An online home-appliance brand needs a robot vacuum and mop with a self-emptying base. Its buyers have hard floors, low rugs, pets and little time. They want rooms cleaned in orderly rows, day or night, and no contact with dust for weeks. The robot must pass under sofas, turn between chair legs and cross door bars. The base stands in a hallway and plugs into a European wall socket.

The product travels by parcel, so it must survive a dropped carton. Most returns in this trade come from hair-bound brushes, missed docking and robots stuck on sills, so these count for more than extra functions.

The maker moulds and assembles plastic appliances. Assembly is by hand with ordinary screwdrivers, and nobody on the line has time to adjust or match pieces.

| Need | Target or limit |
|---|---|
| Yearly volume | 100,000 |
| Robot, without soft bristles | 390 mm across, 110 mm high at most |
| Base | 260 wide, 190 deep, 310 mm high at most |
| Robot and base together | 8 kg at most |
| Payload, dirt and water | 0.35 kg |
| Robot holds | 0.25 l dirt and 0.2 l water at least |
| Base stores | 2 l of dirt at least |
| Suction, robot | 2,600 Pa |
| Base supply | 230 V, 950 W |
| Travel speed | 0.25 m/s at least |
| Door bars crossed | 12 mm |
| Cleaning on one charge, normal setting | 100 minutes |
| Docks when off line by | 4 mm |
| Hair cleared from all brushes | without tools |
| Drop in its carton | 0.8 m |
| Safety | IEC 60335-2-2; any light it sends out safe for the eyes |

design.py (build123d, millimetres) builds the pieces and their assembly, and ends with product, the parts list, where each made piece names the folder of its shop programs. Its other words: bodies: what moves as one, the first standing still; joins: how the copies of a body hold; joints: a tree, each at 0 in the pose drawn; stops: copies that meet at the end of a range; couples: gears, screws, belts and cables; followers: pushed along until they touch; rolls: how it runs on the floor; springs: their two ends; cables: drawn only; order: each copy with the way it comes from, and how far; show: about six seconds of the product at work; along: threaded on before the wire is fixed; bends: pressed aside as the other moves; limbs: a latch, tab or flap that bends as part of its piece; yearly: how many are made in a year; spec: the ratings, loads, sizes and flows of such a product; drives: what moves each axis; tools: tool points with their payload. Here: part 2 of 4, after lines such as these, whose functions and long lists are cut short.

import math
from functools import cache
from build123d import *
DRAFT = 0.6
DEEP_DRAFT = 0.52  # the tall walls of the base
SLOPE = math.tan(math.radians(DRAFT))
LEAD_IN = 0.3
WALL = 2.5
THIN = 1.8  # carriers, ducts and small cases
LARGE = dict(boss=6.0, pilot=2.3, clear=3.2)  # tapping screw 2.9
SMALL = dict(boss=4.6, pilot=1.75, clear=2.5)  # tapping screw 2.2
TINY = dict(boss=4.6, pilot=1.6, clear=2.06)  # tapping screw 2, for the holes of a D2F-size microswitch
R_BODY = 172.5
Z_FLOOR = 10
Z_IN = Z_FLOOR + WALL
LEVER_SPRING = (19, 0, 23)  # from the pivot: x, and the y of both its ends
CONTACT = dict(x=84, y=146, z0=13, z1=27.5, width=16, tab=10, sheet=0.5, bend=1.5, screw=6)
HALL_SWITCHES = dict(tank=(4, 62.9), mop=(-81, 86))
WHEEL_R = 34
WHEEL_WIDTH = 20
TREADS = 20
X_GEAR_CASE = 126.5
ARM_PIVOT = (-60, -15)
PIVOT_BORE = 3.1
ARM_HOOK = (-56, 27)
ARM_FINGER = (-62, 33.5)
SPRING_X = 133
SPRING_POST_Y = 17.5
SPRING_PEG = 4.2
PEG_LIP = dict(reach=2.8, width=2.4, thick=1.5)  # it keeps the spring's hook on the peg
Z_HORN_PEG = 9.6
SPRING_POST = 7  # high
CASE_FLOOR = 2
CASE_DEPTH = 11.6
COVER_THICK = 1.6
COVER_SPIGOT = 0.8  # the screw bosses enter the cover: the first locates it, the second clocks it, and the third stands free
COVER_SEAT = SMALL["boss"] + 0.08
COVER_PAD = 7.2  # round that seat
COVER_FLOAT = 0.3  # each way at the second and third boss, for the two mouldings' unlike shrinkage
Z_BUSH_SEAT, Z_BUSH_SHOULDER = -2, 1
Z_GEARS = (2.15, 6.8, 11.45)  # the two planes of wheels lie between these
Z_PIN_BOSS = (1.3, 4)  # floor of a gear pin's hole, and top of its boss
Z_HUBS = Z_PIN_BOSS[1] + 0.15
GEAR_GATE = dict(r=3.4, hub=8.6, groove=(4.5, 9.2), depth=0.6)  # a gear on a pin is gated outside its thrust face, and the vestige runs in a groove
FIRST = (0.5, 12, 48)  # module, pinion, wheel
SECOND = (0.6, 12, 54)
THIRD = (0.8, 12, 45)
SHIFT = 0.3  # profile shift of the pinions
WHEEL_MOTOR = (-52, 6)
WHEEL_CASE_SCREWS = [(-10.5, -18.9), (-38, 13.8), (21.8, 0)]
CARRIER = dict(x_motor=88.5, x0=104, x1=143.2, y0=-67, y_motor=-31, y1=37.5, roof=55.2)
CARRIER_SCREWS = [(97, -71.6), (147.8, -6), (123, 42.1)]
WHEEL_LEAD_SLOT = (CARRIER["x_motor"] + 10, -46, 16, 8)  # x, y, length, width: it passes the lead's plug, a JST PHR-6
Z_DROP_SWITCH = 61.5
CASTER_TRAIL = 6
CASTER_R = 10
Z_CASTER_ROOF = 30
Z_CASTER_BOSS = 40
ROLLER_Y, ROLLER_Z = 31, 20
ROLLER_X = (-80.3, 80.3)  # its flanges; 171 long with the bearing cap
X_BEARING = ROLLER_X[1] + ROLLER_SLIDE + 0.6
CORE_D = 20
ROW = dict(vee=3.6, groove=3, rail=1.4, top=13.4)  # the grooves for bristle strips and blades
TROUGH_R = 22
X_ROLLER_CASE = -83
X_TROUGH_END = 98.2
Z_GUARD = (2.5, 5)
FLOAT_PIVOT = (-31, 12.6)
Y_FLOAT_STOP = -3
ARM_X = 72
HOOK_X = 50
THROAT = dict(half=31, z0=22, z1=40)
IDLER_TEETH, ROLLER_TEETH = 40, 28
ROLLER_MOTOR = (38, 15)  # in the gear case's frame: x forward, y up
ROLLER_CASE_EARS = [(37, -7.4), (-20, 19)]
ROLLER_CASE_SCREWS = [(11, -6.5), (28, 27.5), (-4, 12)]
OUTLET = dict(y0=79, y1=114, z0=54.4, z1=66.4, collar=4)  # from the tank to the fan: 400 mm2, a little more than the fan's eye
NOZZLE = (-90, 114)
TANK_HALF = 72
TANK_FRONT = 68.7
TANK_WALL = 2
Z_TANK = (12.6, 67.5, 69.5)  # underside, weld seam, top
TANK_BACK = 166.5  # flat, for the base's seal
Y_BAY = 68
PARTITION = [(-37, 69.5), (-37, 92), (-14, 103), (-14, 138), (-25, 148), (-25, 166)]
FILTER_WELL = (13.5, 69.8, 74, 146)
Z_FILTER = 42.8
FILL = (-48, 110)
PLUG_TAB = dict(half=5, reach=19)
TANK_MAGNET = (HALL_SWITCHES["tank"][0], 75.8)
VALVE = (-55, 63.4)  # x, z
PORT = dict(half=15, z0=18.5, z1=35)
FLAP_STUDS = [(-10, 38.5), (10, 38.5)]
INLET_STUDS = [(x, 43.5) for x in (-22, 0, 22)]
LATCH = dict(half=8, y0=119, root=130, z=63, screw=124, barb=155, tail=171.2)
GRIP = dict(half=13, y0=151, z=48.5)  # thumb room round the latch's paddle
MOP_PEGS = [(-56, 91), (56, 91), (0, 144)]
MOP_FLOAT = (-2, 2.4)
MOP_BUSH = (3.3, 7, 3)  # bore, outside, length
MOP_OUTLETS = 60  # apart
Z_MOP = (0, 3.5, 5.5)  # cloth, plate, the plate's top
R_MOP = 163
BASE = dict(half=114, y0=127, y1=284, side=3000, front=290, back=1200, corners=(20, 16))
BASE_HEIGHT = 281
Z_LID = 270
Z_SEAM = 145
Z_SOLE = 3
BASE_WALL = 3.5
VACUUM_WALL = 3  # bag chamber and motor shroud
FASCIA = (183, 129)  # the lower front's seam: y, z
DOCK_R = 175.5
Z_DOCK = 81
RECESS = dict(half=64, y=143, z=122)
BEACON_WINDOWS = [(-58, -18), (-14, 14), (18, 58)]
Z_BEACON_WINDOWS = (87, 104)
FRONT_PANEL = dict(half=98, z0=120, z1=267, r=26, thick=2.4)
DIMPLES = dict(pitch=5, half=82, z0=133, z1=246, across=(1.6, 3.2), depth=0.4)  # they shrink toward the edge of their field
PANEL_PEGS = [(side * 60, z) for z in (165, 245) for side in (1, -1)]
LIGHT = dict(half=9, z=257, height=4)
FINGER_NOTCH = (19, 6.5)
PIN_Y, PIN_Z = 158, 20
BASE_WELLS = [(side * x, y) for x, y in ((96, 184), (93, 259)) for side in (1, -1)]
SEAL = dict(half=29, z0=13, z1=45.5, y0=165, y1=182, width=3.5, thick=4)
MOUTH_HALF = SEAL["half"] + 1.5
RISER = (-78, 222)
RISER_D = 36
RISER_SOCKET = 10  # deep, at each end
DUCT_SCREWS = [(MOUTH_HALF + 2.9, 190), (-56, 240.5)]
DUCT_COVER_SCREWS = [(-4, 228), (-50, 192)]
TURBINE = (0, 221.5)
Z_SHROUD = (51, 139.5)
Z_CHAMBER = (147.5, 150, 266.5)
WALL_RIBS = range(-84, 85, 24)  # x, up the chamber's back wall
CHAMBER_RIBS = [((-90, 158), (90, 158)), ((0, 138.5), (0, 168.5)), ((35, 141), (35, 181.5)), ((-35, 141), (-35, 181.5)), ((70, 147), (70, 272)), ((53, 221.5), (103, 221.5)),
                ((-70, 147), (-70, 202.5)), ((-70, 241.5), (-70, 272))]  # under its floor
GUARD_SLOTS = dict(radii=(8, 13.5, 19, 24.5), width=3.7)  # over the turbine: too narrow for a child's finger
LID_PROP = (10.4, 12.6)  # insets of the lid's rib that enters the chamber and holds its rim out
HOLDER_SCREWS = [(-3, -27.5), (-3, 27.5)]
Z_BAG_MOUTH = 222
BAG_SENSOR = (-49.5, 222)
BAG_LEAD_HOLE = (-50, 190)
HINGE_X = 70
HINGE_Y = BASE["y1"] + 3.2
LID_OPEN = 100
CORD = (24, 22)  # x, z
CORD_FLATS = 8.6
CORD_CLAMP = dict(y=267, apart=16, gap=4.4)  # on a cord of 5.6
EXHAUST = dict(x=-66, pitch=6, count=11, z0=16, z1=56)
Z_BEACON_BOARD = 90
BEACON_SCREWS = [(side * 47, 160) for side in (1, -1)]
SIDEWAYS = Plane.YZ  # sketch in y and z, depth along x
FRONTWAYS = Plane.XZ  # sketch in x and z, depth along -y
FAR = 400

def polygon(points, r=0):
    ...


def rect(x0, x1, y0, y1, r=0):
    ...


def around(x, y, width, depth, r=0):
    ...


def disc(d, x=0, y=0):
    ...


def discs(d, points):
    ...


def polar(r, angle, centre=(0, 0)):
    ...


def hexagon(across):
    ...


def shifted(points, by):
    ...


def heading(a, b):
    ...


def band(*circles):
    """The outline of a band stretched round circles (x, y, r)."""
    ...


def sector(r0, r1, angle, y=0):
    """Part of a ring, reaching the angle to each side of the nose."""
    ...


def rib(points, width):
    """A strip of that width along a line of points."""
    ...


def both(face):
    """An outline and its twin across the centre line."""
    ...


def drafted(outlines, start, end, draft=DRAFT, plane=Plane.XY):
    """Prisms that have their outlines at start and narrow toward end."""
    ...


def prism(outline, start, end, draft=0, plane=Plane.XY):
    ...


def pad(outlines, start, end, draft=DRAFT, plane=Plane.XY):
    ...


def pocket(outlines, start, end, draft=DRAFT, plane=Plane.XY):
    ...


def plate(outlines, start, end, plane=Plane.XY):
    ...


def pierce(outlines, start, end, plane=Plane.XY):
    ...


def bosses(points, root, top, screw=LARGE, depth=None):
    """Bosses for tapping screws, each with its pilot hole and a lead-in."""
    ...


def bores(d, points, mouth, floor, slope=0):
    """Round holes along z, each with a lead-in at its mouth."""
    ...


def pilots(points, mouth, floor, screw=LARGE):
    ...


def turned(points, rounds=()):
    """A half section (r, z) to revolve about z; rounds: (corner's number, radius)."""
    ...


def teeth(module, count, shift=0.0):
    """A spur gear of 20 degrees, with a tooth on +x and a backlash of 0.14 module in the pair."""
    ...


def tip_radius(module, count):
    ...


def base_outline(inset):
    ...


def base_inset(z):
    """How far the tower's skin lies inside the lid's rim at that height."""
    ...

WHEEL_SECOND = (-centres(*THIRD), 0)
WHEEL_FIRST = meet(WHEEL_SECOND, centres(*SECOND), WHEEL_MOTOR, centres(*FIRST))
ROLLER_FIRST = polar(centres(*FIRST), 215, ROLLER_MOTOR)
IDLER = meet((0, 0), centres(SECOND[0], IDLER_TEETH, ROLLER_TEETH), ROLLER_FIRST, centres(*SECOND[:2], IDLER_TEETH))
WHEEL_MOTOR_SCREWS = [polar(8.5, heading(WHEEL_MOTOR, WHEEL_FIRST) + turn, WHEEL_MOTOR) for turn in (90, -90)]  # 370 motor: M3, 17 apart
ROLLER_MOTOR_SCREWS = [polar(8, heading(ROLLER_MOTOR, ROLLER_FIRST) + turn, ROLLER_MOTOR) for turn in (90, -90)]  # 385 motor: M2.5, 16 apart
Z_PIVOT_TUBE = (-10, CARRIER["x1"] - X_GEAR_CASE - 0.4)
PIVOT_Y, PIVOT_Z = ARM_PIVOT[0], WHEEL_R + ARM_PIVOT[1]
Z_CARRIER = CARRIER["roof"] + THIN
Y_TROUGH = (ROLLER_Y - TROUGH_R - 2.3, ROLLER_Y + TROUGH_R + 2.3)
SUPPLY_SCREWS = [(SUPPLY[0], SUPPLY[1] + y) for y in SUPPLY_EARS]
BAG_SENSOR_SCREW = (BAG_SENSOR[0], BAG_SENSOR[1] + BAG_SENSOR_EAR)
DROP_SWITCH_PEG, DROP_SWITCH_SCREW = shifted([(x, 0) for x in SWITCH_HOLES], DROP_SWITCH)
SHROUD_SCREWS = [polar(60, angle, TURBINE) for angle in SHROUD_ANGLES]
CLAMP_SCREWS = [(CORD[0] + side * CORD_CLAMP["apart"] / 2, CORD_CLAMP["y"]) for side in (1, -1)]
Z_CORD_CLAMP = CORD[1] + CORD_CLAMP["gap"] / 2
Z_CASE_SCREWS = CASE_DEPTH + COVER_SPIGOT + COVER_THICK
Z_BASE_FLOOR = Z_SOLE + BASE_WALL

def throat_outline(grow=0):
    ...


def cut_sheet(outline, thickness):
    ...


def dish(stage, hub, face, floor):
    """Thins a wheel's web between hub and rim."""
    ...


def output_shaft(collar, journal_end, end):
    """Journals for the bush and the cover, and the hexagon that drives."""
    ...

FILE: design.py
@cache
def make_idler_gear():
    _, middle, high = Z_GEARS
    with BuildPart() as gear:
        plate(teeth(SECOND[0], IDLER_TEETH, -SHIFT), middle + 0.5, high)
        pad(disc(5), middle + 0.5, Z_HUBS, 1)
        dish((SECOND[0], 0, IDLER_TEETH), GEAR_GATE["hub"], high, high - 2)
        pierce(disc(2.1), Z_HUBS, high)
    return gear.part


@cache
def make_roller_gear():
    low, middle, high = Z_GEARS
    with BuildPart() as gear:
        output_shaft(8.6, -2.5, -6.7)
        plate(teeth(SECOND[0], ROLLER_TEETH, SHIFT), middle + 0.5, high)
        pocket(disc(2.6), CASE_DEPTH + 2.2, 1)
        pocket(disc(2.4), -6.7, -1)
    return gear.part


def gear_rooms(motor, motor_r, *gears):
    return [(*motor, motor_r), *((*at, tip_radius(module, count) + 0.5) for at, module, count in gears)]


WHEEL_ROOMS = gear_rooms(WHEEL_MOTOR, 11.9, (WHEEL_FIRST, FIRST[0], FIRST[2]), (WHEEL_SECOND, SECOND[0], SECOND[2]), ((0, 0), THIRD[0], THIRD[2]))
ROLLER_ROOMS = gear_rooms(ROLLER_MOTOR, 11.6, (ROLLER_FIRST, FIRST[0], FIRST[2]), (IDLER, SECOND[0], IDLER_TEETH), ((0, 0), SECOND[0], ROLLER_TEETH))


def case_outline(rooms, screws, grow, *more):
    return band(*((x, y, r + grow) for x, y, r in rooms), *((x, y, 1.1 + grow) for x, y in screws), *more)


def gear_case(rooms, screws, pins, motor, motor_boss, motor_screws, screw_hole, bush_end):
    """The tub that both gearboxes share: wall, cover bosses, pin holes, bush seat and motor face."""
    pad(case_outline(rooms, screws, 1.9), 0, CASE_DEPTH, 1)
    pocket(case_outline(rooms, screws, 0), CASE_DEPTH, CASE_FLOOR, 1)
    bosses(screws, CASE_FLOOR, CASE_DEPTH + COVER_SPIGOT, SMALL, 7)
    pad(disc(15), 0, bush_end, 1)
    if bush_end < Z_BUSH_SEAT:
        pocket(disc(11.8), bush_end, Z_BUSH_SEAT, 2)
    bores(10.92, [(0, 0)], Z_BUSH_SEAT, Z_BUSH_SHOULDER)
    pierce(disc(8.3), Z_BUSH_SHOULDER, CASE_FLOOR)
    bores(motor_boss + 0.1, [motor], 0, CASE_FLOOR)
    plate(discs(4.5, pins), CASE_FLOOR, Z_PIN_BOSS[1])
    bores(2.05, pins, *Z_PIN_BOSS[::-1])
    pierce(discs(screw_hole, motor_screws), 0, CASE_FLOOR)


def gate_grooves(pins, face, way):
    inner, outer = GEAR_GATE["groove"]
    pierce([disc(outer, *pin) - disc(inner, *pin) for pin in pins], face, face + way * GEAR_GATE["depth"])


def gear_cover(outline, screws, pins):
    """A round seat amid the shafts, a slot that points at it, and a wide seat take the case's three bosses."""
    top, floor, (fixed, slotted, free) = CASE_DEPTH + COVER_THICK, CASE_DEPTH + COVER_SPIGOT, screws
    slot = lambda grow: band(*((*polar(way * COVER_FLOAT, heading(fixed, slotted), slotted), COVER_SEAT / 2 + grow) for way in (1, -1)))
    plate(outline, CASE_DEPTH, top)
    plate([disc(8), *discs(5, pins)], top, top + 2.1)
    bores(5.1, [(0, 0)], CASE_DEPTH, CASE_DEPTH + 2.5)
    bores(2.05, pins, CASE_DEPTH, CASE_DEPTH + 2.5)
    plate([disc(COVER_PAD, *fixed), *discs(COVER_PAD + 2 * COVER_FLOAT, [slotted, free])], CASE_DEPTH, Z_CASE_SCREWS)
    bores(COVER_SEAT, [fixed], CASE_DEPTH, floor)
    pierce(slot(0), CASE_DEPTH, floor)
    pocket(slot(LEAD_IN), CASE_DEPTH, CASE_DEPTH + LEAD_IN, 45)
    bores(COVER_SEAT + 2 * COVER_FLOAT, [free], CASE_DEPTH, floor)
    pierce([disc(SMALL["clear"], *fixed), *discs(SMALL["clear"] + COVER_FLOAT, [slotted, free])], CASE_DEPTH, Z_CASE_SCREWS)


def lip_window(at, way, start, top):
    """The mould reaches the underside of a peg's lip through it."""
    half = PEG_LIP["width"] / 2 + 0.4
    return prism(Pos(*at) * Rot(0, 0, way) * rect(1.55, PEG_LIP["reach"] + 0.5, -half, half), start, top - PEG_LIP["thick"], DRAFT)


def peg_lip(at, way, top):
    half = PEG_LIP["width"] / 2
    plate(Pos(*at) * Rot(0, 0, way) * rect(0, PEG_LIP["reach"], -half, half, 0.6), top - PEG_LIP["thick"], top)


def horn_window():
    return lip_window(ARM_HOOK, 180, 0, Z_HORN_PEG)


@cache
def make_left_gear_case():
    """It is the wheel's swing arm: a tube for the pivot shaft, and a horn for the spring."""
    with BuildPart() as case:
        pad(band((*ARM_FINGER, 2.5), (*ARM_HOOK, 4), (*WHEEL_MOTOR, 8)), 0, CASE_FLOOR, 2)
        pad(band((*ARM_PIVOT, 4), (*WHEEL_MOTOR, 10), (*WHEEL_FIRST, 10)), 0, CASE_FLOOR, 2)
        pad([rib([ARM_PIVOT, end], 2.6) for end in (WHEEL_FIRST, WHEEL_MOTOR)], CASE_FLOOR, CASE_DEPTH, 1)
        gear_case(WHEEL_ROOMS, WHEEL_CASE_SCREWS, [WHEEL_FIRST, WHEEL_SECOND], WHEEL_MOTOR, 6.2, WHEEL_MOTOR_SCREWS, 3.2, -6)
        gate_grooves([WHEEL_FIRST, WHEEL_SECOND], CASE_FLOOR, -1)
        for end in Z_PIVOT_TUBE:
            pad(disc(7.4, *ARM_PIVOT), 0, end, 1)
        bores(PIVOT_BORE, [ARM_PIVOT], *Z_PIVOT_TUBE[::-1])
        pad(disc(SPRING_PEG, *ARM_HOOK), CASE_FLOOR, Z_HORN_PEG)
        peg_lip(ARM_HOOK, 180, Z_HORN_PEG)
        add(horn_window(), mode=Mode.SUBTRACT)
    return case.part


@cache
def make_right_gear_case():
    with BuildPart() as case:
        add(make_left_gear_case())
        mirror(about=Plane.YZ, mode=Mode.REPLACE)
    return case.part


@cache
def make_left_gear_cover():
    with BuildPart() as cover:
        gear_cover(case_outline(WHEEL_ROOMS, WHEEL_CASE_SCREWS, 1.7), WHEEL_CASE_SCREWS, [WHEEL_FIRST, WHEEL_SECOND])
    return cover.part


@cache
def make_right_gear_cover():
    with BuildPart() as cover:
        add(make_left_gear_cover())
        mirror(about=Plane.YZ, mode=Mode.REPLACE)
    return cover.part


@cache
def make_roller_gear_case():
    with BuildPart() as case:
        pad(case_outline(ROLLER_ROOMS, ROLLER_CASE_SCREWS, 2.3, *((*ear, 3.2) for ear in ROLLER_CASE_EARS)), 0, CASE_FLOOR, 2)
        gear_case(ROLLER_ROOMS, ROLLER_CASE_SCREWS, [ROLLER_FIRST, IDLER], ROLLER_MOTOR, 10, ROLLER_MOTOR_SCREWS, 2.7, -2)
        gate_grooves([ROLLER_FIRST], CASE_FLOOR, -1)
        pierce(discs(SMALL["clear"], ROLLER_CASE_EARS), 0, CASE_FLOOR)
    return case.part


@cache
def make_roller_gear_cover():
    with BuildPart() as cover:
        gear_cover(case_outline(ROLLER_ROOMS, ROLLER_CASE_SCREWS, 1.7), ROLLER_CASE_SCREWS, [ROLLER_FIRST, IDLER])
        gate_grooves([IDLER], CASE_DEPTH, 1)
    return cover.part


# Wheels and caster

Z_WHEEL = (-1 - WHEEL_WIDTH, -1 - WHEEL_WIDTH / 2, -1)
RIM = [(29.8, Z_WHEEL[0]), (29.9, Z_WHEEL[1] - 1.5), (30.8, Z_WHEEL[1] - 1.5), (30.8, Z_WHEEL[1] + 1.5), (29.9, Z_WHEEL[1] + 1.5), (29.8, Z_WHEEL[2])]


@cache
def make_wheel_hub():
    """Its dish overlaps the gear case's boss, which keeps hair out."""
    web = Z_WHEEL[0] + 2
    with BuildPart() as hub:
        revolve(turned([(0, Z_WHEEL[0]), *RIM, (27.9, Z_WHEEL[2]), (27.7, web), (5.9, web), (5.75, -6.5), (0, -6.5)]), Axis.Z)
        pad([rib([polar(5.4, 60 * k + 30), polar(28.4, 60 * k + 30)], 1.4) for k in range(6)], web, -9)
        pocket(hexagon(6.72), -6.5, -13.5)
        pocket(disc(6.8), Z_WHEEL[0], -15.5)
        pierce(disc(LARGE["clear"]), -15.5, -13.5)
    return hub.part


@cache
def make_tyre():
    low, middle, high = Z_WHEEL
    block = lambda turn: Rot(0, 0, turn) * (disc(2 * WHEEL_R) & rect(31, 40, -2.45, 2.45))
    with BuildPart() as tyre:
        revolve(turned([*RIM, (31.9, high), (32.1, middle), (31.9, low)]), Axis.Z)
        pad([block(360 * k / TREADS) for k in range(TREADS)], middle, high)
        pad([block(360 * (k + 0.5) / TREADS) for k in range(TREADS)], middle, low)
    return tyre.part


def carrier_outline(grow):
    c = CARRIER
    return polygon([(c["x_motor"] - grow, c["y0"] - grow), (c["x1"] + grow, c["y0"] - grow), (c["x1"] + grow, c["y1"] + grow), (c["x0"] - grow, c["y1"] + grow),
                    (c["x0"] - grow, c["y_motor"] + grow), (c["x_motor"] - grow, c["y_motor"] + grow)], 2 + grow)


def wheel_arch(grow):
    return prism(disc(2 * (WHEEL_R + 1.4 + grow), 0, WHEEL_R), 90, 140, 0, SIDEWAYS) & prism(rect(CARRIER["x0"] + 0.6 - grow, X_GEAR_CASE - 0.1 + grow, -45, 45), 52, 75, DRAFT)


X_PIVOT_HEAD = CARRIER["x1"] + THIN


def pivot_holes():
    """For the pivot pin: through the outer wall, with a lead-in, and through the inner one."""
    r = 1.48
    section = turned([(0, CARRIER["x1"] - 1), (r, CARRIER["x1"] - 1), (r, X_PIVOT_HEAD - 0.5), (r + 0.5, X_PIVOT_HEAD), (r + 0.5, FAR), (0, FAR)])
    return SIDEWAYS.location * Pos(PIVOT_Y, PIVOT_Z) * Solid.revolve(section, 360, Axis.Z), prism(disc(2 * r, PIVOT_Y, PIVOT_Z), CARRIER["x_motor"] + 1, 20, 0, SIDEWAYS)


def post_window():
    return lip_window((SPRING_X, SPRING_POST_Y), 90, CARRIER["roof"], Z_CARRIER + SPRING_POST)


@cache
def make_left_wheel_carrier():
    """Its roof is the arm's upper stop, and the end of the horn's slot the lower one."""
    with BuildPart() as carrier:
        pad(carrier_outline(THIN), Z_IN, Z_CARRIER)
        add(wheel_arch(THIN))
        pad(discs(6.4, CARRIER_SCREWS), Z_IN, Z_IN + 10.5)
        pocket(carrier_outline(0), Z_IN, CARRIER["roof"])
        add(wheel_arch(0), mode=Mode.SUBTRACT)
        pilots(CARRIER_SCREWS, Z_IN, Z_IN + 8.8)
        slot = rect(X_GEAR_CASE - 0.3, SPRING_X, -65.2, -35.6) + rect(SPRING_X - 3.7, SPRING_X + 3.7, -62.5, SPRING_POST_Y - 5)
        pierce([slot, around(*WHEEL_LEAD_SLOT, 2)], CARRIER["roof"], Z_CARRIER)
        pad(disc(SPRING_PEG + 0.1, SPRING_X, SPRING_POST_Y), Z_CARRIER, Z_CARRIER + SPRING_POST)
        peg_lip((SPRING_X, SPRING_POST_Y), 90, Z_CARRIER + SPRING_POST)
        add(post_window(), mode=Mode.SUBTRACT)
        pad([disc(3.6, *DROP_SWITCH_PEG), disc(SMALL["boss"] + 0.4, *DROP_SWITCH_SCREW)], Z_CARRIER, Z_DROP_SWITCH, 1)
        plate(disc(TINY["clear"] - 0.12, *DROP_SWITCH_PEG), Z_DROP_SWITCH, Z_DROP_SWITCH + 3)
        plate(disc(SMALL["boss"] + 0.4, *DROP_SWITCH_SCREW), CARRIER["roof"], Z_DROP_SWITCH - 9)
        pilots([DROP_SWITCH_SCREW], Z_DROP_SWITCH, Z_DROP_SWITCH - 7.8, TINY)
        # The arm's tube is pushed up into a saddle, which lines it up with the pin's holes.
        saddle = prism(rect(CARRIER["x1"] - 2.2, CARRIER["x1"] + 0.5, PIVOT_Y - 4.4, PIVOT_Y + 4.4), CARRIER["roof"], PIVOT_Z + 2.2, DRAFT)
        add(saddle - prism(disc(7.2, PIVOT_Y, PIVOT_Z), X_GEAR_CASE, FAR, 0, SIDEWAYS))
        add(list(pivot_holes()), mode=Mode.SUBTRACT)
    return carrier.part


@cache
def make_right_wheel_carrier():
    with BuildPart() as carrier:
        add(make_left_wheel_carrier())
        mirror(about=Plane.YZ, mode=Mode.REPLACE)
    return carrier.part


def coil(outer, wire, length):
    with BuildPart() as spring:
        plate(disc(outer) - disc(outer - 2 * wire), 0, length)
    return spring.part


WHEEL_SPRING = dict(outer=6.5, wire=0.7, length=SPRING_POST_Y - ARM_HOOK[0] - SPRING_PEG)
BUMPER_SPRING = dict(outer=5, wire=0.4, length=LEVER_SPRING[2] - LEVER_SPRING[1])
MOP_SPRING = dict(outer=9.5, wire=0.5, length=Z_TANK[0] - Z_MOP[2])


@cache
def make_mop_spring():
    return coil(**MOP_SPRING)


@cache
def make_wheel_spring():
    return coil(**WHEEL_SPRING)


@cache
def make_bumper_spring():
    return coil(**BUMPER_SPRING)


Z_FORK = (12.5, 23, Z_CASTER_ROOF - 0.2)
FORK_SKID = [(-17, 11), (CASTER_TRAIL - 4, 3.5), (CASTER_TRAIL + 4, 3.5), (17, 11.5)]  # y, z


@cache
def make_caster_fork():
    """Its skirt stays inside the chassis; the two cheeks are skids that lead a sill's edge down to the roller."""
    rim, seat, top = Z_FORK
    skid = prism(polygon([*FORK_SKID, (17, 26), (-17, 26)]), -20, 20, 0, SIDEWAYS)
    with BuildPart() as fork:
        revolve(turned([(19.2, rim), (19, 27), (4.5, 27), (4.5, top), (1.98, top), (1.98, seat), (4.5, seat), (4.5, 25), (17, 25), (17.2, rim)], [(1, 5), (8, 3)]), Axis.Z)
        add([cheek & skid & prism(disc(36.4), 26, 0, DRAFT) for cheek in drafted(both(rect(8.15, 11.1, -20, 20)), 25.5, 0)])
        pierce(disc(2.96, CASTER_TRAIL, CASTER_R), -25, 25, SIDEWAYS)
    return fork.part


@cache
def make_caster_roller():
    with BuildPart() as roller:
        revolve(turned([(1.58, -8), (CASTER_R - 1.8, -8), (CASTER_R, -2), (CASTER_R, 2), (CASTER_R - 1.8, 8), (1.58, 8)], [(2, 12), (3, 12)]), Axis.Z)
        for side in (1, -1):
            pocket(disc(13.6) - disc(6.4), side * 8, side * 1)
    return roller.part


STEM = dict(d=4, head=7, head_height=1.4, groove=3.2, z_groove=Z_CASTER_BOSS + 0.2 - Z_FORK[1], groove_width=0.65, length=19.5)


@cache
def make_caster_stem():
    r, z, w = STEM["d"] / 2, STEM["z_groove"], STEM["groove_width"]
    with BuildPart() as stem:
        revolve(turned([(0, -STEM["head_height"]), (STEM["head"] / 2, -STEM["head_height"]), (STEM["head"] / 2, 0), (r, 0), (r, z), (STEM["groove"] / 2, z), (STEM["groove"] / 2, z + w),
                        (r, z + w), (r, STEM["length"] - 0.4), (r - 0.4, STEM["length"]), (0, STEM["length"])]), Axis.Z)
    return stem.part


# Main roller and side brush

TROUGH_EARS = [(ROLLER_Y - u, ROLLER_Z + v) for u, v in ROLLER_CASE_EARS]
Z_CATCH = 18


def trough(grow, x0, x1, radii):
    """The trough's inside, or with grow its outside; radii: its front and rear shoulders."""
    waist = FLOAT_PIVOT[1] if grow else Z_GUARD[1]
    r, top = TROUGH_R + grow, ROLLER_Z + TROUGH_R + grow
    lean = lambda z: r - abs(z - waist) * SLOPE
    heights = sorted({Z_GUARD[1], waist, top})
    section = polygon([(ROLLER_Y + lean(z), z) for z in heights] + [(ROLLER_Y - lean(z), z) for z in heights[::-1]])
    for radius, side in zip(radii, (-1, 1)):
        section = section.fillet_2d(radius, [v for v in section.vertices() if abs(v.Y - top) < 1e-6 and side * (v.X - ROLLER_Y) > r - 1])
    ends = drafted(rect(x0, x1, -FAR, FAR), waist, top + 1) + (drafted(rect(x0, x1, -FAR, FAR), waist, 0) if grow else [])
    return prism(section, x0 - 1, x1 + 1, 0, SIDEWAYS) & (ends[0] + ends[1] if grow else ends[0])


def roller_housing_holes():
    """In the end wall: the gear case's pilot and its two screws."""
    return [prism(disc(15.2, ROLLER_Y, ROLLER_Z), X_ROLLER_CASE - 1, ROLLER_X[0] + 1, 0, SIDEWAYS),
            *drafted(discs(SMALL["pilot"], TROUGH_EARS), X_ROLLER_CASE, X_ROLLER_CASE + 6, DEEP_DRAFT, SIDEWAYS)]

def throat_hole():
    return prism(throat_outline(), -Y_TROUGH[1] - 1, -Y_TROUGH[1] + 3.5, 0, FRONTWAYS)


@cache
def make_roller_housing():
    """It floats on two trailing arms, and carries the roller's motor and gears."""
    y, z = FLOAT_PIVOT
    x0, x1 = ROLLER_X[0] - 0.4, X_BEARING - 0.2
    end_box = rect(x1, X_TROUGH_END, ROLLER_Y - 9.4, ROLLER_Y + 9.4, 1.5)
    with BuildPart() as housing:
        add(trough(2.3, X_ROLLER_CASE - 2, x1 + 2.3, (23, 23)))
        add(trough(2.3, -THROAT["half"] - 4.5, THROAT["half"] + 4.5, (23, 3)))
        pad(rect(X_ROLLER_CASE - 2, X_ROLLER_CASE + 7.5, TROUGH_EARS[1][0] - 2.5, TROUGH_EARS[1][0] + 2.5), ROLLER_Z, TROUGH_EARS[1][1] + 2.4)
        pierce(rect(-FAR, X_ROLLER_CASE, -FAR, FAR), 0, 60)
        pad(end_box, z, ROLLER_Z + 9.2)
        pad(end_box, z, Z_GUARD[1])
        plate(both(rect(ARM_X - 2, ARM_X + 2, y, Y_TROUGH[0] + 1)), Z_FLOOR + 0.02, z + 2.5)
        for side in (1, -1):
            plate(disc(5, y, z), side * (ARM_X - 7.5), side * (ARM_X + 7.5), SIDEWAYS)
        plate(band((*TROUGH_EARS[0], 2.5), (Y_TROUGH[0], z, 2.5)), X_ROLLER_CASE, -ARM_X, SIDEWAYS)
        for edge, out in zip(Y_TROUGH, (-1, 1)):
            ramp = prism(polygon([(edge - out, z), (edge + out, z), (edge + out, Z_CATCH - 0.85), (edge + out * 0.15, Z_CATCH), (edge - out, Z_CATCH)]), -FAR, FAR, 0, SIDEWAYS)
            add([ramp & catch for catch in drafted(both(around(HOOK_X, edge, 12, 2)), z, Z_CATCH + 1)])
        add(trough(0, x0, x1, (21, 21)), mode=Mode.SUBTRACT)
        add(trough(0, -THROAT["half"] - 2.3, THROAT["half"] + 2.3, (21, 1)), mode=Mode.SUBTRACT)
        pocket(rect(x1 - 2, X_TROUGH_END - 2.3, ROLLER_Y - 7.4, ROLLER_Y + 7.4), Z_GUARD[1], ROLLER_Z + 7.1)
        add([*roller_housing_holes(), throat_hole()], mode=Mode.SUBTRACT)
    return housing.part


GUARD_RAMP = [(Y_TROUGH[0] - 3.6, Z_GUARD[0]), (Y_FLOAT_STOP + 1.2, 6.4)]  # y, z


def guard_windows():
    """Under each hook's barb."""
    return [window for edge, out in zip(Y_TROUGH, (-1, 1)) for window in drafted(both(rect(HOOK_X - 5.4, HOOK_X + 5.4, edge - out * 0.6, edge + out * 1.3)), Z_GUARD[0], Z_CATCH - 0.1)]


@cache
def make_roller_guard():
    """Four hooks snap over the housing's catches, whose ramps let go at a pull. Two rails locate it between the trough's ends, and a post behind the bearing cap keeps the roller on its hexagon."""
    low, high = Z_GUARD
    with BuildPart() as guard:
        plate(rect(X_ROLLER_CASE + 0.3, X_TROUGH_END, GUARD_RAMP[0][0], Y_TROUGH[1] + 0.2, 2) + both(rect(HOOK_X - 9, HOOK_X + 9, ROLLER_Y, Y_TROUGH[1] + 3.6, 2)), low, high)
        plate(polygon([*GUARD_RAMP, *((y, z + high - low) for y, z in GUARD_RAMP[::-1])]), X_ROLLER_CASE + 2.3, X_TROUGH_END - 2, SIDEWAYS)
        plate([rect(ROLLER_X[0] + 0.2, X_BEARING - 0.5, ROLLER_Y + side * (TROUGH_R - 1.8), ROLLER_Y + side * (TROUGH_R - 0.2)) for side in (1, -1)], high, high + 3)
        for edge, out in zip(Y_TROUGH, (-1, 1)):
            pad(both(rect(HOOK_X - 5, HOOK_X + 5, edge + out * 0.2, edge + out * 2.7)), high, Z_CATCH + 2.6)
            pierce(polygon([(edge + out * 0.3, Z_CATCH + 0.6), (edge + out * 1.5, Z_CATCH + 2.7), (edge - out, Z_CATCH + 2.7), (edge - out, Z_CATCH + 0.6)]), -FAR, FAR, SIDEWAYS)
        pad(rect(X_BEARING + 5.5, X_BEARING + 7.9, ROLLER_Y - 6, ROLLER_Y + 6), high, ROLLER_Z - 2, 1)
        add(guard_windows(), mode=Mode.SUBTRACT)
        pierce([rect(ROLLER_X[0] + 2.4, ROLLER_X[1] - 2.4, ROLLER_Y - 14, ROLLER_Y + 14, 2), around(0, ROLLER_Y + 17, 154.4, 1.6)], low, high)
    return guard.part


@cache
def make_guard_lip():
    return cut_sheet(around(0, 0, 154, 4.6, 0.5), 1.5)


CORE_HALF = (ROLLER_X[1] - ROLLER_X[0]) / 2 - 1.5


def core_socket(grow=0):
    """The flat carries the torque."""
    return disc(16 + 2 * grow) - rect(-10, 10, 7 + grow, 10)


def core_bores():
    return [prism(core_socket(), side * CORE_HALF, side * 1, DEEP_DRAFT, SIDEWAYS) for side in (1, -1)]


def row_outline(width, short):
    """A row runs in a shallow V, so that it sweeps toward the throat."""
    end = CORE_HALF - short
    across = ROW["vee"] * (1 - 2 * end / CORE_HALF)
    return rib([(-end, across), (0, ROW["vee"]), (end, across)], width)


@cache
def make_roller_core():
    """Four pairs of rails form the grooves that hold the strips' feet."""
    rails = prism(row_outline(ROW["groove"] + 2 * ROW["rail"], 0.6), 6, ROW["top"], DRAFT) - prism(row_outline(ROW["groove"], 2), ROW["top"], 6, DRAFT)
    with BuildPart() as core:
        plate(disc(CORE_D), -CORE_HALF, CORE_HALF, SIDEWAYS)
        add([Rot(90 * k, 0, 0) * rails for k in range(4)])
        add(core_bores(), mode=Mode.SUBTRACT)
    return core.part


@cache
def make_roller_end():
    """One takes the gear's hexagon, the other the bearing's pin."""
    with BuildPart() as end:
        plate(disc(24), 0, 1.5)
        pad(core_socket(-0.04), 1.5, 9.5, DEEP_DRAFT)
        pocket((disc(12.8) - disc(9.6)) & rect(-10, 10, -10, 3.6), 9.5, 2)
        pad(disc(7), 9.5, 13)
        pocket(hexagon(6.85), 0, 4.6)
        pierce(disc(2.96), 4.6, 13)
    return end.part


@cache
def make_bearing_cap():
    outline = lambda inset: rect(-7.1 + inset, 7.1 - inset, Z_GUARD[1] + 0.05 - ROLLER_Z + inset, 7 - inset, 2 - inset)
    with BuildPart() as cap:
        pad(outline(0), 0, 5.2)
        pierce(rect(-5.4, 5.4, -13.2, -5.6, 1), 0, 3)
        bores(6.94, [(0, 0)], 0, 3)
        pierce(disc(5), 3, 4.2)
    return cap.part


BELLOWS = [(Y_TROUGH[1] - 3.7, 0.15, -0.95), (Y_TROUGH[1] + 1.5, 0.15, -1.05), (Y_TROUGH[1] + 5.3, -3.2, -4.3),  # y, outside and inside from the throat's outline
           (Y_BAY - 3.8, 0.15, -1.8), (TANK_FRONT + 1.2, 0.15, -1.7), (TANK_FRONT + 2.1, -0.6, -1.65)]


def bellows_bore(rings):
    return Solid.make_loft([(FRONTWAYS.offset(-y).location * throat_outline(inside)).outer_wire() for y, _, inside in rings], ruled=True)


@cache
def make_bellows():
    """One fold; a lip buttons it into the housing's throat, two into the bay's wall, and the last of them seals on the tank, which its nose enters."""
    with BuildPart() as bellows:
        loft([FRONTWAYS.offset(-y).location * throat_outline(outside) for y, outside, _ in BELLOWS], ruled=True)
        for y, grow, thick in ((BELLOWS[0][0], 0.6, 0.9), (Y_BAY - 3.7, 0.6, 0.9), (Y_BAY - 0.1, 1, 1.4)):
            plate(throat_outline(grow), -y, -y - thick, FRONTWAYS)
        add(bellows_bore(BELLOWS), mode=Mode.SUBTRACT)
    return bellows.part


Z_BRUSH = (3, 7.2)
R_BRUSH_HUB = 13
Z_TUFT = (4.2, 6.1)


BRUSH_SNAP = dict(half=1.4, back=4.35, crest=2.75, groove=5.3, z=10.85)  # the hub's two fingers, and the shaft's groove, 1 wide, that their barbs enter


@cache
def make_brush_hub():
    """A low cone that rides over an edge; only the soft tufts stand out from it. Two fingers in its neck snap into the shaft's groove, and let go at a pull."""
    (low, high), s = Z_BRUSH, BRUSH_SNAP
    gap = rect(-s["half"] - 0.7, s["half"] + 0.7, 2, 6) - rect(-s["half"], s["half"], 0, s["back"])
    barb = [(3.4, s["z"] - 0.3), (s["crest"], s["z"] + 0.35), (s["crest"], s["z"] + 0.55), (3.4, s["z"] + 1.2)]  # y, z
    with BuildPart() as hub:
        revolve(turned([(0, low), (7, low), (R_BRUSH_HUB, high - 1.6), (R_BRUSH_HUB + 0.05, high), (0, high)]), Axis.Z)
        pad(disc(11), high, Z_IN - 0.3)
        pierce([rib([polar(4.5, 120 * k), polar(R_BRUSH_HUB + 1, 120 * k)], 3) for k in range(3)], low, Z_TUFT[1])
        pocket(hexagon(6.2), Z_IN - 0.3, low + 3.6)
        pocket([Rot(0, 0, turn) * gap for turn in (0, 180)], Z_IN - 0.3, high)
        # The mould reaches the underside of the barbs through a slot
        pocket(rect(-1.6, 1.6, -3.25, 3.25), low, Z_IN - 0.3)
        plate([polygon([(side * y, z) for y, z in barb]) for side in (1, -1)], 0.1 - s["half"], s["half"] - 0.1, SIDEWAYS)
    return hub.part


# Tank and mop

def tank_outline(inset=0):
    return disc(2 * (R_BODY - 0.6 - inset)) & rect(inset - TANK_HALF, TANK_HALF - inset, TANK_FRONT + inset, TANK_BACK - inset, 4 - inset)


def tank_lean(z):
    return (Z_TANK[1] - z) * SLOPE


def tank_holes():
    """Through the front, and through the back."""
    front = drafted([throat_outline(-0.1), disc(6, *VALVE), *discs(2.4, INLET_STUDS)], -TANK_FRONT + 1, -TANK_FRONT - 3.2, 0, FRONTWAYS)
    back = drafted([rect(-PORT["half"], PORT["half"], PORT["z0"], PORT["z1"], 3), *discs(2.4, FLAP_STUDS)], -TANK_BACK - 1, -TANK_BACK + 3.2, 0, FRONTWAYS)
    return front, back


def outlet_hole(x0, x1):
    return prism(rect(OUTLET["y0"], OUTLET["y1"], OUTLET["z0"], OUTLET["z1"] - 0.4, 1.5), x0, x1, 0, SIDEWAYS)


def outlet_collar(grow, x0, x1):
    """It belongs to the filter's well and fills a notch in the tank's side, so that clean air passes one wall only and no seam leads into it."""
    rim = OUTLET["collar"] + grow
    return prism(rect(x0, x1, OUTLET["y0"] - rim, OUTLET["y1"] + rim), Z_TANK[1], OUTLET["z0"] - rim, DRAFT)


def latch_trough(grow):
    return rect(-LATCH["half"] - 0.5 - grow, LATCH["half"] + 0.5 + grow, LATCH["y0"] - 0.5 - grow, GRIP["y0"] + 1)


def grip_outline(grow, back):
    return rect(-GRIP["half"] - grow, GRIP["half"] + grow, GRIP["y0"] - grow, back)


def tank_notches():
    """For the grip and for the outlet's collar."""
    return [prism(grip_outline(2.02, TANK_BACK + 9), Z_TANK[1], GRIP["z"] - 2.02, DRAFT), outlet_collar(0.02, TANK_HALF - 4, TANK_HALF + 4)]


@cache
def make_tank_body():
    """Dirt on the left of the partition, water on its right."""
    low, seam, _ = Z_TANK
    with BuildPart() as tank:
        pad(tank_outline(), seam, low)
        pocket(tank_outline(TANK_WALL), seam, low + TANK_WALL)
        pad(rib(PARTITION, 2.5), low + TANK_WALL, seam)
        pad(discs(10.4, MOP_PEGS), low + TANK_WALL, low + 12.4)
        bores(MOP_BUSH[1] + 0.05, MOP_PEGS, low, low + MOP_BUSH[2])
        pocket(discs(5.6, MOP_PEGS), low, low + 10.4)
        add([*tank_notches(), *(hole for wall in tank_holes() for hole in wall)], mode=Mode.SUBTRACT)
    return tank.part


def well_outline(inset):
    x0, x1, y0, y1 = FILTER_WELL
    return rect(x0 + inset, x1 - inset, y0 + inset, y1 - inset, 5 - inset)


def plug_head(grow=0):
    return (disc(22 + 2 * grow) + rect(-PLUG_TAB["half"] - grow, PLUG_TAB["half"] + grow, 0, PLUG_TAB["reach"] + grow, 3)).faces()[0]


@cache
def make_tank_top():
    """Welded on. The filters lie on the ledge of an open well: with them lifted out, the bin is tipped out and wiped through it. A finger reaches under the plug's tab in the scoop."""
    _, seam, top = Z_TANK
    x1, scoop = FILTER_WELL[1], (FILL[0], FILL[1] + 21)
    with BuildPart() as lid:
        plate(tank_outline(), seam, top)
        pad(well_outline(0), seam, Z_FILTER)
        add(outlet_collar(0, x1 - 1, TANK_HALF))
        pad(latch_trough(2), seam, LATCH["z"] - 2)
        pad(grip_outline(2, TANK_BACK), seam, GRIP["z"] - 2)
        plate([disc(26, *FILL), disc(9.6, *TANK_MAGNET)], seam - 2.4, seam)
        pad(around(*scoop, 22, 24, 6), seam, seam - 6.5)
        pad(disc(5, 0, LATCH["screw"]), LATCH["z"] - 2, LATCH["z"] - 6.5)
        pierce(well_outline(1.6), top - 3, top)
        pocket(well_outline(1.7), top - 3, Z_FILTER + 1.6)
        pierce(well_outline(4.5), Z_FILTER, Z_FILTER + 1.6)
        pocket(latch_trough(0), top, LATCH["z"])
        pocket(grip_outline(0, TANK_BACK + 9), top, GRIP["z"])
        pilots([(0, LATCH["screw"])], LATCH["z"], LATCH["z"] - 5.2, SMALL)
        pierce(plug_head(0.3).translate(FILL), seam, top)
        pocket(around(*scoop, 18, 20, 4), top, seam - 4.5)
        bores(15, [FILL], seam, seam - 2.4)
        bores(6.06, [TANK_MAGNET], top, top - 3)
        add(outlet_hole(x1 - 3, TANK_HALF + 1), mode=Mode.SUBTRACT)
    return lid.part


Z_FILTER_PACK = (Z_FILTER + 1.6, Z_FILTER + 3.6, OUTLET["z0"])


@cache
def make_filter_lid():
    """Its four legs hold the filter down on the foam; it is lifted by the rib in its dish."""
    x0, x1, y0, y1 = FILTER_WELL
    top, dish_at = Z_TANK[2], (x0 + 20, y1 - 28)
    with BuildPart() as lid:
        plate(well_outline(2.9), top - 3, top)
        pierce(well_outline(4.3), top - 3, top - 1.6)
        pad(around(*dish_at, 24, 30, 5), top - 1.6, top - 6.6, 2)
        pocket([around(dish_at[0] + side * 5.6, dish_at[1], 9.6, 26.8, 3) for side in (1, -1)], top, top - 5, 2)
        pad(discs(2.6, [(x, y) for x in (x0 + 5, x1 - 5) for y in (y0 + 5, y1 - 5)]), top - 1.6, Z_FILTER_PACK[2])
    return lid.part


Z_LID_BEAD = Z_TANK[2] - 2


@cache
def make_filter_lid_seal():
    """A soft rim with one bead."""
    top = Z_TANK[2]
    with BuildPart() as seal:
        plate(well_outline(1.9), top - 3, top)
        plate(well_outline(1.3), Z_LID_BEAD, Z_LID_BEAD + 1)
        pierce(well_outline(2.9), top - 3, top)
    return seal.part


@cache
def make_prefilter():
    return cut_sheet(well_outline(2), 3)


@cache
def make_fill_plug():
    """It is peeled out by its tab; its pin hole lets air in as the pump draws."""
    with BuildPart() as plug:
        plate(plug_head() - disc(1), 0, 1.8)
        revolve(turned([(7.8, 0), (7.8, -3), (7, -4.5), (5.8, -4.5), (5.8, 0)]), Axis.Z)
    return plug.part


@cache
def make_emptying_flap():
    """Buttoned on by two barbed studs; the base's suction lifts it off the port."""
    top = FLAP_STUDS[0][1]
    with BuildPart() as flap:
        plate(rect(-PORT["half"] - 2.5, PORT["half"] + 2.5, PORT["z0"] - 1.6, top + 2.5, 3), -1.4, 0, FRONTWAYS)
        plate(rect(-PORT["half"] - 1, PORT["half"] + 1, PORT["z0"] - 0.4, PORT["z1"] - 1, 2), -2.6, -1.4, FRONTWAYS)
        plate(discs(2.5, FLAP_STUDS), 0, TANK_WALL + 0.1, FRONTWAYS)
        pad(discs(3.2, FLAP_STUDS), TANK_WALL + 0.1, TANK_WALL + 1.7, 18, FRONTWAYS)
    return flap.part


@cache
def make_inlet_flap():
    """Buttoned inside the tank over its throat: the air lifts it, and it falls shut when the fan stops. Its heights count from the weld seam."""
    studs = shifted(INLET_STUDS, (0, -Z_TANK[1]))
    with BuildPart() as flap:
        plate(rect(-THROAT["half"] - 2, THROAT["half"] + 2, THROAT["z0"] - 2 - Z_TANK[1], studs[0][1] + 2.5, 3), -1, 0, FRONTWAYS)
        plate(discs(2.5, studs), 0, TANK_WALL + 0.05, FRONTWAYS)
        pad(discs(3.2, studs), TANK_WALL + 0.05, TANK_WALL + 1.05, 25, FRONTWAYS)
    return flap.part


Z_LATCH_ARM = (65.2, 67.5)
Z_PADDLE = (GRIP["z"] + 4, GRIP["z"] + 6.2)


def latch_screw_holes():
    return [prism(disc(5.2, 0, LATCH["screw"]), LATCH["z"] + 2, FAR), prism(disc(SMALL["clear"], 0, LATCH["screw"]), LATCH["z"] - 0.5, LATCH["z"] + 2)]


@cache
def make_tank_latch():
    """A springy arm with a barb behind the shell's rib. A thumb presses the paddle down, and draws the tank out by its lip."""
    (low, high), (under, top), barb, tail = Z_LATCH_ARM, Z_PADDLE, LATCH["barb"], LATCH["tail"]
    profile = polygon([(LATCH["y0"], LATCH["z"]), (LATCH["root"], LATCH["z"]), (LATCH["root"], low), (barb - 0.5, low), (barb - 0.5, under), (tail, under), (tail, top + 4), (tail - 2.2, top + 4),
                       (tail - 2.2, top), (barb + 2, top), (barb + 2, high), (barb, high), (barb, 71.2), (barb - 1.4, 71.2), (barb - 6, high), (LATCH["y0"], high)])
    with BuildPart() as latch:
        for side in (1, -1):
            pad(profile, 0, side * LATCH["half"], DEEP_DRAFT, SIDEWAYS)
        add(latch_screw_holes(), mode=Mode.SUBTRACT)
    return latch.part


def mop_outline(inset=0):
    face = (disc(2 * (R_MOP - inset)) & rect(-130 + inset, 130 - inset, TANK_FRONT + 3 + inset, FAR)).faces()[0]
    return face.fillet_2d(8 - inset, face.vertices())


MOP_RAMP = [(TANK_FRONT + 3, Z_MOP[1]), (TANK_FRONT - 3, Z_MOP[1] + 2.5)]  # y, z
GUTTER_ROWS = [NOZZLE[1] - 5.6 * k for k in range(3)]
MOP_HOLES = [(MOP_OUTLETS * k / 2, GUTTER_ROWS[2] - 3) for k in (-3, -1, 1, 3)]


def gutter_outline(grow):
    """From the cup under the nozzle to the middle; there it forks twice, so that the ways to the four holes are equally long."""
    feed, first, second = GUTTER_ROWS
    runs = [(NOZZLE[0], 0, feed, feed), (0, 0, first, feed), (-MOP_OUTLETS, MOP_OUTLETS, first, first), *((x, x, y, second) for x, y in MOP_HOLES)]
    runs += [run for x in (-MOP_OUTLETS, MOP_OUTLETS) for run in ((x, x, second, first), (x - MOP_OUTLETS / 2, x + MOP_OUTLETS / 2, second, second))]
    return around(*NOZZLE, 8 + 2 * grow, 7 + 2 * grow) + [rect(x0 - 2 - grow, x1 + 2 + grow, y0 - 2 - grow, y1 + 2 + grow) for x0, x1, y0, y1 in runs]


@cache
def make_mop_plate():
    """It floats under the tank on three studs that snap through rubber bushes, and three springs press it on the floor with 4 N. Its front edge is turned up."""
    _, low, high = Z_MOP
    stop, magnet = Z_TANK[0] - MOP_FLOAT[1], HALL_SWITCHES["mop"]
    with BuildPart() as mop:
        pad(mop_outline(), low, high, 2)
        pad(mop_outline(0.1) - mop_outline(1.7), high, high + 2, 2)
        plate(polygon([*MOP_RAMP, (MOP_RAMP[1][0], high + 2), (MOP_RAMP[0][0] + 0.5, high), (MOP_RAMP[0][0] + 0.5, low)]), -120, 120, SIDEWAYS)
        plate([gutter_outline(1.6), disc(9.2, *magnet)], high, high + 2)
        pierce(gutter_outline(0), high, high + 2)
        pad(discs(MOP_SPRING["outer"] - 2 * MOP_SPRING["wire"] + 0.04, MOP_PEGS), high, stop, 2)
        bores(2.94, MOP_PEGS, stop, low + 1.2)
        bores(6.06, [magnet], high + 2, high - 1)
        pierce(discs(2, MOP_HOLES), low, high)
    return mop.part


# The base

def tower(inset, top, bottom):
    """The tower's skin less the inset, between two heights."""
    return prism(base_outline(base_inset(top) + inset), top, bottom, DEEP_DRAFT)


def dock_bay(grow):
    """The robot's rear runs into the bay; the beacon's recess lies above it."""
    x = CONTACT["x"]
    bay = [disc(2 * (DOCK_R + grow)), *both(rect(x - 6.5 - grow, x + 7 + grow, 100, PIN_Y + 0.2 + grow))]
    return [*drafted(bay, 0, Z_DOCK + grow, DEEP_DRAFT), prism(rect(-RECESS["half"] - grow, RECESS["half"] + grow, 100, RECESS["y"] + grow), 0, RECESS["z"] + grow, DEEP_DRAFT)]


def seal_outline(grow=0):
    return rect(-SEAL["half"] - grow, SEAL["half"] + grow, SEAL["z0"] - grow, SEAL["z1"] + grow, 5 + grow)


def mouth_outline(inset=0):
    return rect(inset - MOUTH_HALF, MOUTH_HALF - inset, SEAL["y1"] - WALL + inset, 206 - inset, 3.5 - inset)


def duct_outline(inset=0):
    return band((0, 204.5, 21 - inset), (*RISER, 21 - inset)) + mouth_outline(inset)


def duct_cover_outline(grow=0):
    return duct_outline(1.2 - grow) + discs(8.4 + 2 * grow, DUCT_COVER_SCREWS)


def lower_housing_holes():
    """Through the front, and through the back."""
    front = drafted([seal_outline(0.2)], -DOCK_R - BASE_WALL - 0.6, -160, -1, FRONTWAYS) + drafted(both(disc(6.2, CONTACT["x"], PIN_Z)), -PIN_Y - BASE_WALL - 1, -150, 0, FRONTWAYS)
    front += drafted([rect(x0, x1, *Z_BEACON_WINDOWS, 1.5) for x0, x1 in BEACON_WINDOWS], -RECESS["y"] - BASE_WALL, -135, -1, FRONTWAYS)
    slots = [rect(x, x + 3, EXHAUST["z0"], EXHAUST["z1"], 1.4) for x in (EXHAUST["x"] + k * EXHAUST["pitch"] for k in range(EXHAUST["count"]))]
    return front, drafted(slots, -BASE["y1"], -BASE["y1"] + 10, 1, FRONTWAYS) + drafted(disc(10, *CORD) & around(*CORD, 12, CORD_FLATS), -BASE["y1"], -BASE["y1"] + 10, 0, FRONTWAYS)


@cache
def make_lower_housing():
    with BuildPart() as housing:
        add(tower(0, Z_SEAM, Z_SOLE))
        add(prism(rect(-FAR, FAR, 0, FASCIA[0] + 1), 0, FASCIA[1], DEEP_DRAFT) - tower(0.4, Z_SEAM, -1), mode=Mode.SUBTRACT)
        add(dock_bay(0), mode=Mode.SUBTRACT)
        add(tower(BASE_WALL, Z_SEAM, Z_BASE_FLOOR) - dock_bay(BASE_WALL), mode=Mode.SUBTRACT)
        # Inside and underneath
        pad(discs(14.4, BASE_WELLS), Z_BASE_FLOOR, Z_SEAM, DEEP_DRAFT)
        pocket(discs(9.8, BASE_WELLS), Z_SOLE, Z_SEAM - 2, DEEP_DRAFT)
        pierce(discs(LARGE["clear"], BASE_WELLS), Z_SEAM - 2, Z_SEAM)
        bosses(SUPPLY_SCREWS, Z_BASE_FLOOR, Z_BASE_FLOOR + 9)
        pad(around(CORD[0], CORD_CLAMP["y"], CORD_CLAMP["apart"], 2.4), Z_BASE_FLOOR, Z_CORD_CLAMP - CORD_CLAMP["gap"])
        bosses(CLAMP_SCREWS, Z_BASE_FLOOR, Z_CORD_CLAMP)
        bosses(BEACON_SCREWS, Z_DOCK + BASE_WALL, Z_BEACON_BOARD, SMALL)
        pocket([duct_cover_outline(0.25), *discs(LARGE["clear"] + 0.1, DUCT_SCREWS)], Z_SOLE, Z_BASE_FLOOR, 1)
        add([hole for wall in lower_housing_holes() for hole in wall], mode=Mode.SUBTRACT)
    return housing.part


def light_outline(grow=0):
    r = LIGHT["height"] / 2
    return band(*((side * (LIGHT["half"] - r), LIGHT["z"], r + grow) for side in (1, -1)))


def upper_housing_holes():
    span = -BASE["y0"] + 5, -BASE["y0"] - 15
    return drafted(discs(4, PANEL_PEGS), *span, 0, FRONTWAYS) + drafted(light_outline(4.2), *span, 1, FRONTWAYS)


def hinge_lug(x0, x1, side):
    """A knuckle on its web, which lies above (1) or below (-1) the lid's seam."""
    return prism(disc(6, HINGE_Y, Z_LID) + rect(BASE["y1"] - 4.4, HINGE_Y, Z_LID, Z_LID + side * 2.9), x0, x1, 0, SIDEWAYS)


def hinge_bores(d):
    return [prism(disc(d, HINGE_Y, Z_LID), side * (HINGE_X - 11), side * (HINGE_X + 11), 0, SIDEWAYS) for side in (1, -1)]


Y_LID_STOP = HINGE_Y + 6.5 * math.cos(math.radians(LID_OPEN))


@cache
def make_upper_housing():
    lugs = [band((x, y, 6), (x * 1.14, y, 6)) for x, y in BASE_WELLS]
    with BuildPart() as housing:
        add(tower(0, Z_LID - 0.3, Z_SEAM))
        fillet(housing.edges().group_by(Axis.Z)[0], 0.5)
        add(tower(BASE_WALL, Z_LID, Z_CHAMBER[0]), mode=Mode.SUBTRACT)
        # Lip, lugs and hinge
        pad(base_outline(base_inset(Z_SEAM) + BASE_WALL + 0.2), Z_SEAM, Z_SEAM - 3, 3)
        pocket(base_outline(base_inset(Z_SEAM) + BASE_WALL + 2), Z_SEAM - 3, Z_SEAM, 3)
        pierce(base_outline(base_inset(Z_SEAM) + BASE_WALL + 2.5) - lugs, Z_SEAM, Z_CHAMBER[0])
        pierce(discs(LARGE["clear"], BASE_WELLS), Z_SEAM, Z_CHAMBER[0])
        pocket(rect(-3, 3, front_y(0, Z_SEAM) + BASE_WALL + 0.1, 140), Z_CHAMBER[0], Z_SEAM - 3)
        add([hinge_lug(side * (HINGE_X + a), side * (HINGE_X + b), -1) for side in (1, -1) for a, b in ((-10.4, -6.4), (6.4, 10.4))])
        pad(both(rect(HINGE_X - 1.3, HINGE_X + 1.3, BASE["y1"] - 4.4, Y_LID_STOP)), Z_LID - 3.4, Z_LID - 10)
        add(hinge_bores(2.46) + upper_housing_holes(), mode=Mode.SUBTRACT)
    return housing.part


def front_y(x, z):
    """Where the tower's front lies."""
    return BASE["y0"] + BASE["front"] - math.sqrt((BASE["front"] - base_inset(z)) ** 2 - x * x)


def front_skin(out, z0, z1):
    """The cone of the tower's front, grown by out."""
    return prism(disc(2 * (BASE["front"] - base_inset(z1) + out), 0, BASE["y0"] + BASE["front"]), z1, z0, DEEP_DRAFT)


def front_layer(outline, inner, outer):
    return (front_skin(outer, 100, Z_LID + 5) - front_skin(inner, 99, Z_LID + 6)) & prism(outline, -100, -170, 0, FRONTWAYS)


@cache
def dimple(across):
    """A four-sided pyramid that has this width where it enters the face, z = 0."""
    depth = DIMPLES["depth"]
    rim = [(*polar(across, 90 * k), depth) for k in range(4)]
    return Solid(Shell([Face(Wire.make_polygon(corners)) for corners in (rim, *([rim[k], rim[k - 1], (0, 0, -depth)] for k in range(4)))]))


def dimples():
    """Staggered rows."""
    d, (small, large), cutters = DIMPLES, DIMPLES["across"], []
    rise, middle = d["pitch"] * math.sin(math.radians(60)), (d["z0"] + d["z1"]) / 2
    rows, columns = int((d["z1"] - middle) / rise), int(2 * d["half"] / d["pitch"])
    for x, z in ((i * d["pitch"] / 2, middle + k * rise) for k in range(-rows, rows + 1) for i in range(-columns, columns + 1) if (i + k) % 2 == 0):
        out = (x / d["half"]) ** 4 + ((z - middle) / (d["z1"] - middle)) ** 4
        if out <= 1:
            on_face = Pos(x, front_y(x, z), z) * Rot(0, 0, math.degrees(math.asin(x / BASE["front"]))) * FRONTWAYS.offset(FRONT_PANEL["thick"]).location
            cutters.append(on_face * dimple(round(large - (large - small) * math.sqrt(out), 1)))
    return cutters


@cache
def make_front_panel():
    p = FRONT_PANEL
    with BuildPart() as panel:
        add(front_layer(rect(-p["half"], p["half"], p["z0"], p["z1"], p["r"]), 0.03, p["thick"]))
        for x, z in PANEL_PEGS:
            plate(disc(3.6, x, z), -front_y(x, z) + 1, -front_y(x, z) - 2.9, FRONTWAYS)
        pierce(light_outline(0.05), -100, -170, FRONTWAYS)
        add(dimples(), mode=Mode.SUBTRACT)
    return panel.part


Y_LIGHT = front_y(0, LIGHT["z"])


@cache
def make_light_guide():
    with BuildPart() as guide:
        plate(light_outline(), FRONT_PANEL["thick"] - 0.1, -0.25, FRONTWAYS)
        plate(light_outline(2), -0.25, -1.5, FRONTWAYS)
    return guide.part


def finger_notch():
    return prism(rect(-FINGER_NOTCH[0], FINGER_NOTCH[0], 100, 150) - disc(2 * (BASE["front"] - 1.5), 0, BASE["y0"] + BASE["front"]), Z_LID, Z_LID + FINGER_NOTCH[1], DRAFT)


@cache
def make_base_lid():
    gusset = prism(polygon([(BASE["y1"] - 3.6, Z_LID), (HINGE_Y + 6, Z_LID), (HINGE_Y + 6, Z_LID + 2.9), (BASE["y1"] - 3.6, Z_LID + 9)]), -FAR, FAR, 0, SIDEWAYS)
    with BuildPart() as lid:
        pad(base_outline(0), Z_LID, BASE_HEIGHT, 1.5)
        fillet(lid.edges().group_by(Axis.Z)[-1], 1.5)
        pocket(base_outline(2.8), Z_LID, BASE_HEIGHT - BASE_WALL, 1.5)
        add(finger_notch(), mode=Mode.SUBTRACT)
        # Sealing rib, the rib that props the chamber's rim, stiffeners and hinge
        pad(base_outline(LID_PROP[0]) - base_outline(LID_PROP[1]), BASE_HEIGHT - BASE_WALL, Z_CHAMBER[2] - 4)
        pad(base_outline(6.1) - base_outline(8.1), BASE_HEIGHT - BASE_WALL, Z_CHAMBER[2] + 2.9)
        ribs = [*(around(x, 208, 2, FAR) for x in (-75, -45, -15, 15, 45, 75)), *(around(0, y, FAR, 2) for y in (175, 208, 241))]
        pad([outline & base_outline(sum(LID_PROP) / 2) for outline in ribs], BASE_HEIGHT - BASE_WALL, Z_LID + 1.5, 1)
        add([hinge_lug(side * (HINGE_X - 6), side * (HINGE_X + 6), 1) for side in (1, -1)])
        plate(both(rect(HINGE_X - 6, HINGE_X + 6, HINGE_Y, HINGE_Y + 6.5)), Z_LID, Z_LID + 2.9)
        add([gusset & web for x in (-4.4, 0, 4.4) for web in drafted(both(around(HINGE_X + x, HINGE_Y, 2.4, 20)), Z_LID + 1, BASE_HEIGHT, 1)])
        add(hinge_bores(2.65), mode=Mode.SUBTRACT)
    return lid.part


# Inside the base

@cache
def make_lid_liner():
    """Cemented on the lid's ribs, it stiffens the lid against the vacuum."""
    return cut_sheet(base_outline(LID_PROP[1] + 0.3), 2)


@cache
def make_lid_gasket():
    return cut_sheet(base_outline(4.7) - base_outline(9.5), 4)


def wall_rib(x, grow=0):
    y = BASE["y1"] - 6.8 - VACUUM_WALL - x * x / (2 * BASE["back"])
    return rect(x - 1.6 - grow, x + 1.6 + grow, y - 8.5 - grow, y + 1.5 + grow)


@cache
def make_bag_chamber():
    """The turbine draws through the slots in its floor. Ribs stiffen the floor and the flat back wall against 0.2 bar, and leave airways behind the bag."""
    under, floor, top = Z_CHAMBER
    grid = [Pos(*TURBINE) * Rot(0, 0, 60 * k) * sector(r, r + GUARD_SLOTS["width"], 24) for k in range(6) for r in GUARD_SLOTS["radii"]]
    with BuildPart() as chamber:
        pad(base_outline(6.8), top, under, DEEP_DRAFT)
        plate(base_outline(4.4), top - WALL, top)
        pocket(base_outline(6.8 + VACUUM_WALL), top, floor, DEEP_DRAFT)
        pad([wall_rib(x) for x in WALL_RIBS], floor, top - 5.5, DEEP_DRAFT)
        pad([rib(line, 2) for line in CHAMBER_RIBS], under, Z_SHROUD[1] + 0.5, 1)
        pad(discs(6.4, BASE_WELLS), floor, floor + 8)
        pilots(BASE_WELLS, under, floor + 6.6)
        pad(disc(108, *TURBINE) - disc(104, *TURBINE), under, Z_SHROUD[1])
        bosses(SHROUD_SCREWS, under, Z_SHROUD[1])
        pad(discs(6.2, shifted(HOLDER_SCREWS, RISER)), under, under - 8)
        pilots(shifted(HOLDER_SCREWS, RISER), floor, under - 6)
        plate(around(*TURBINE, 75.6, 75.6, 8) - around(*TURBINE, 72.4, 72.4, 6.4), floor, floor + 3)
        pad(discs(SMALL["boss"], [BAG_SENSOR_SCREW]), floor, floor + 4)
        pilots([BAG_SENSOR_SCREW], floor + 4, under + 1, SMALL)
        # The bag sensor's screw turns it against this stop
        pad(rect(BAG_SENSOR[0] + 2.55, BAG_SENSOR[0] + 4.35, BAG_SENSOR[1] + 1, BAG_SENSOR[1] + 4.5), floor, floor + 4)
        pad(disc(RISER_D + 8.6, *RISER), under, under - RISER_SOCKET)
        bores(RISER_D + 4.2, [RISER], under - RISER_SOCKET, under, SLOPE)
        pierce([*grid, disc(RISER_D - 3, *RISER), disc(4.6, *BAG_LEAD_HOLE)], under, floor)
    return chamber.part


@cache
def make_motor_filter():
    return cut_sheet(around(0, 0, 72, 72, 6.4), 6)


def bag_mouth():
    return prism(disc(30, 0, Z_BAG_MOUTH), 0, 23, 0, SIDEWAYS) - prism(disc(RISER_D - 2.4), 0, FAR)
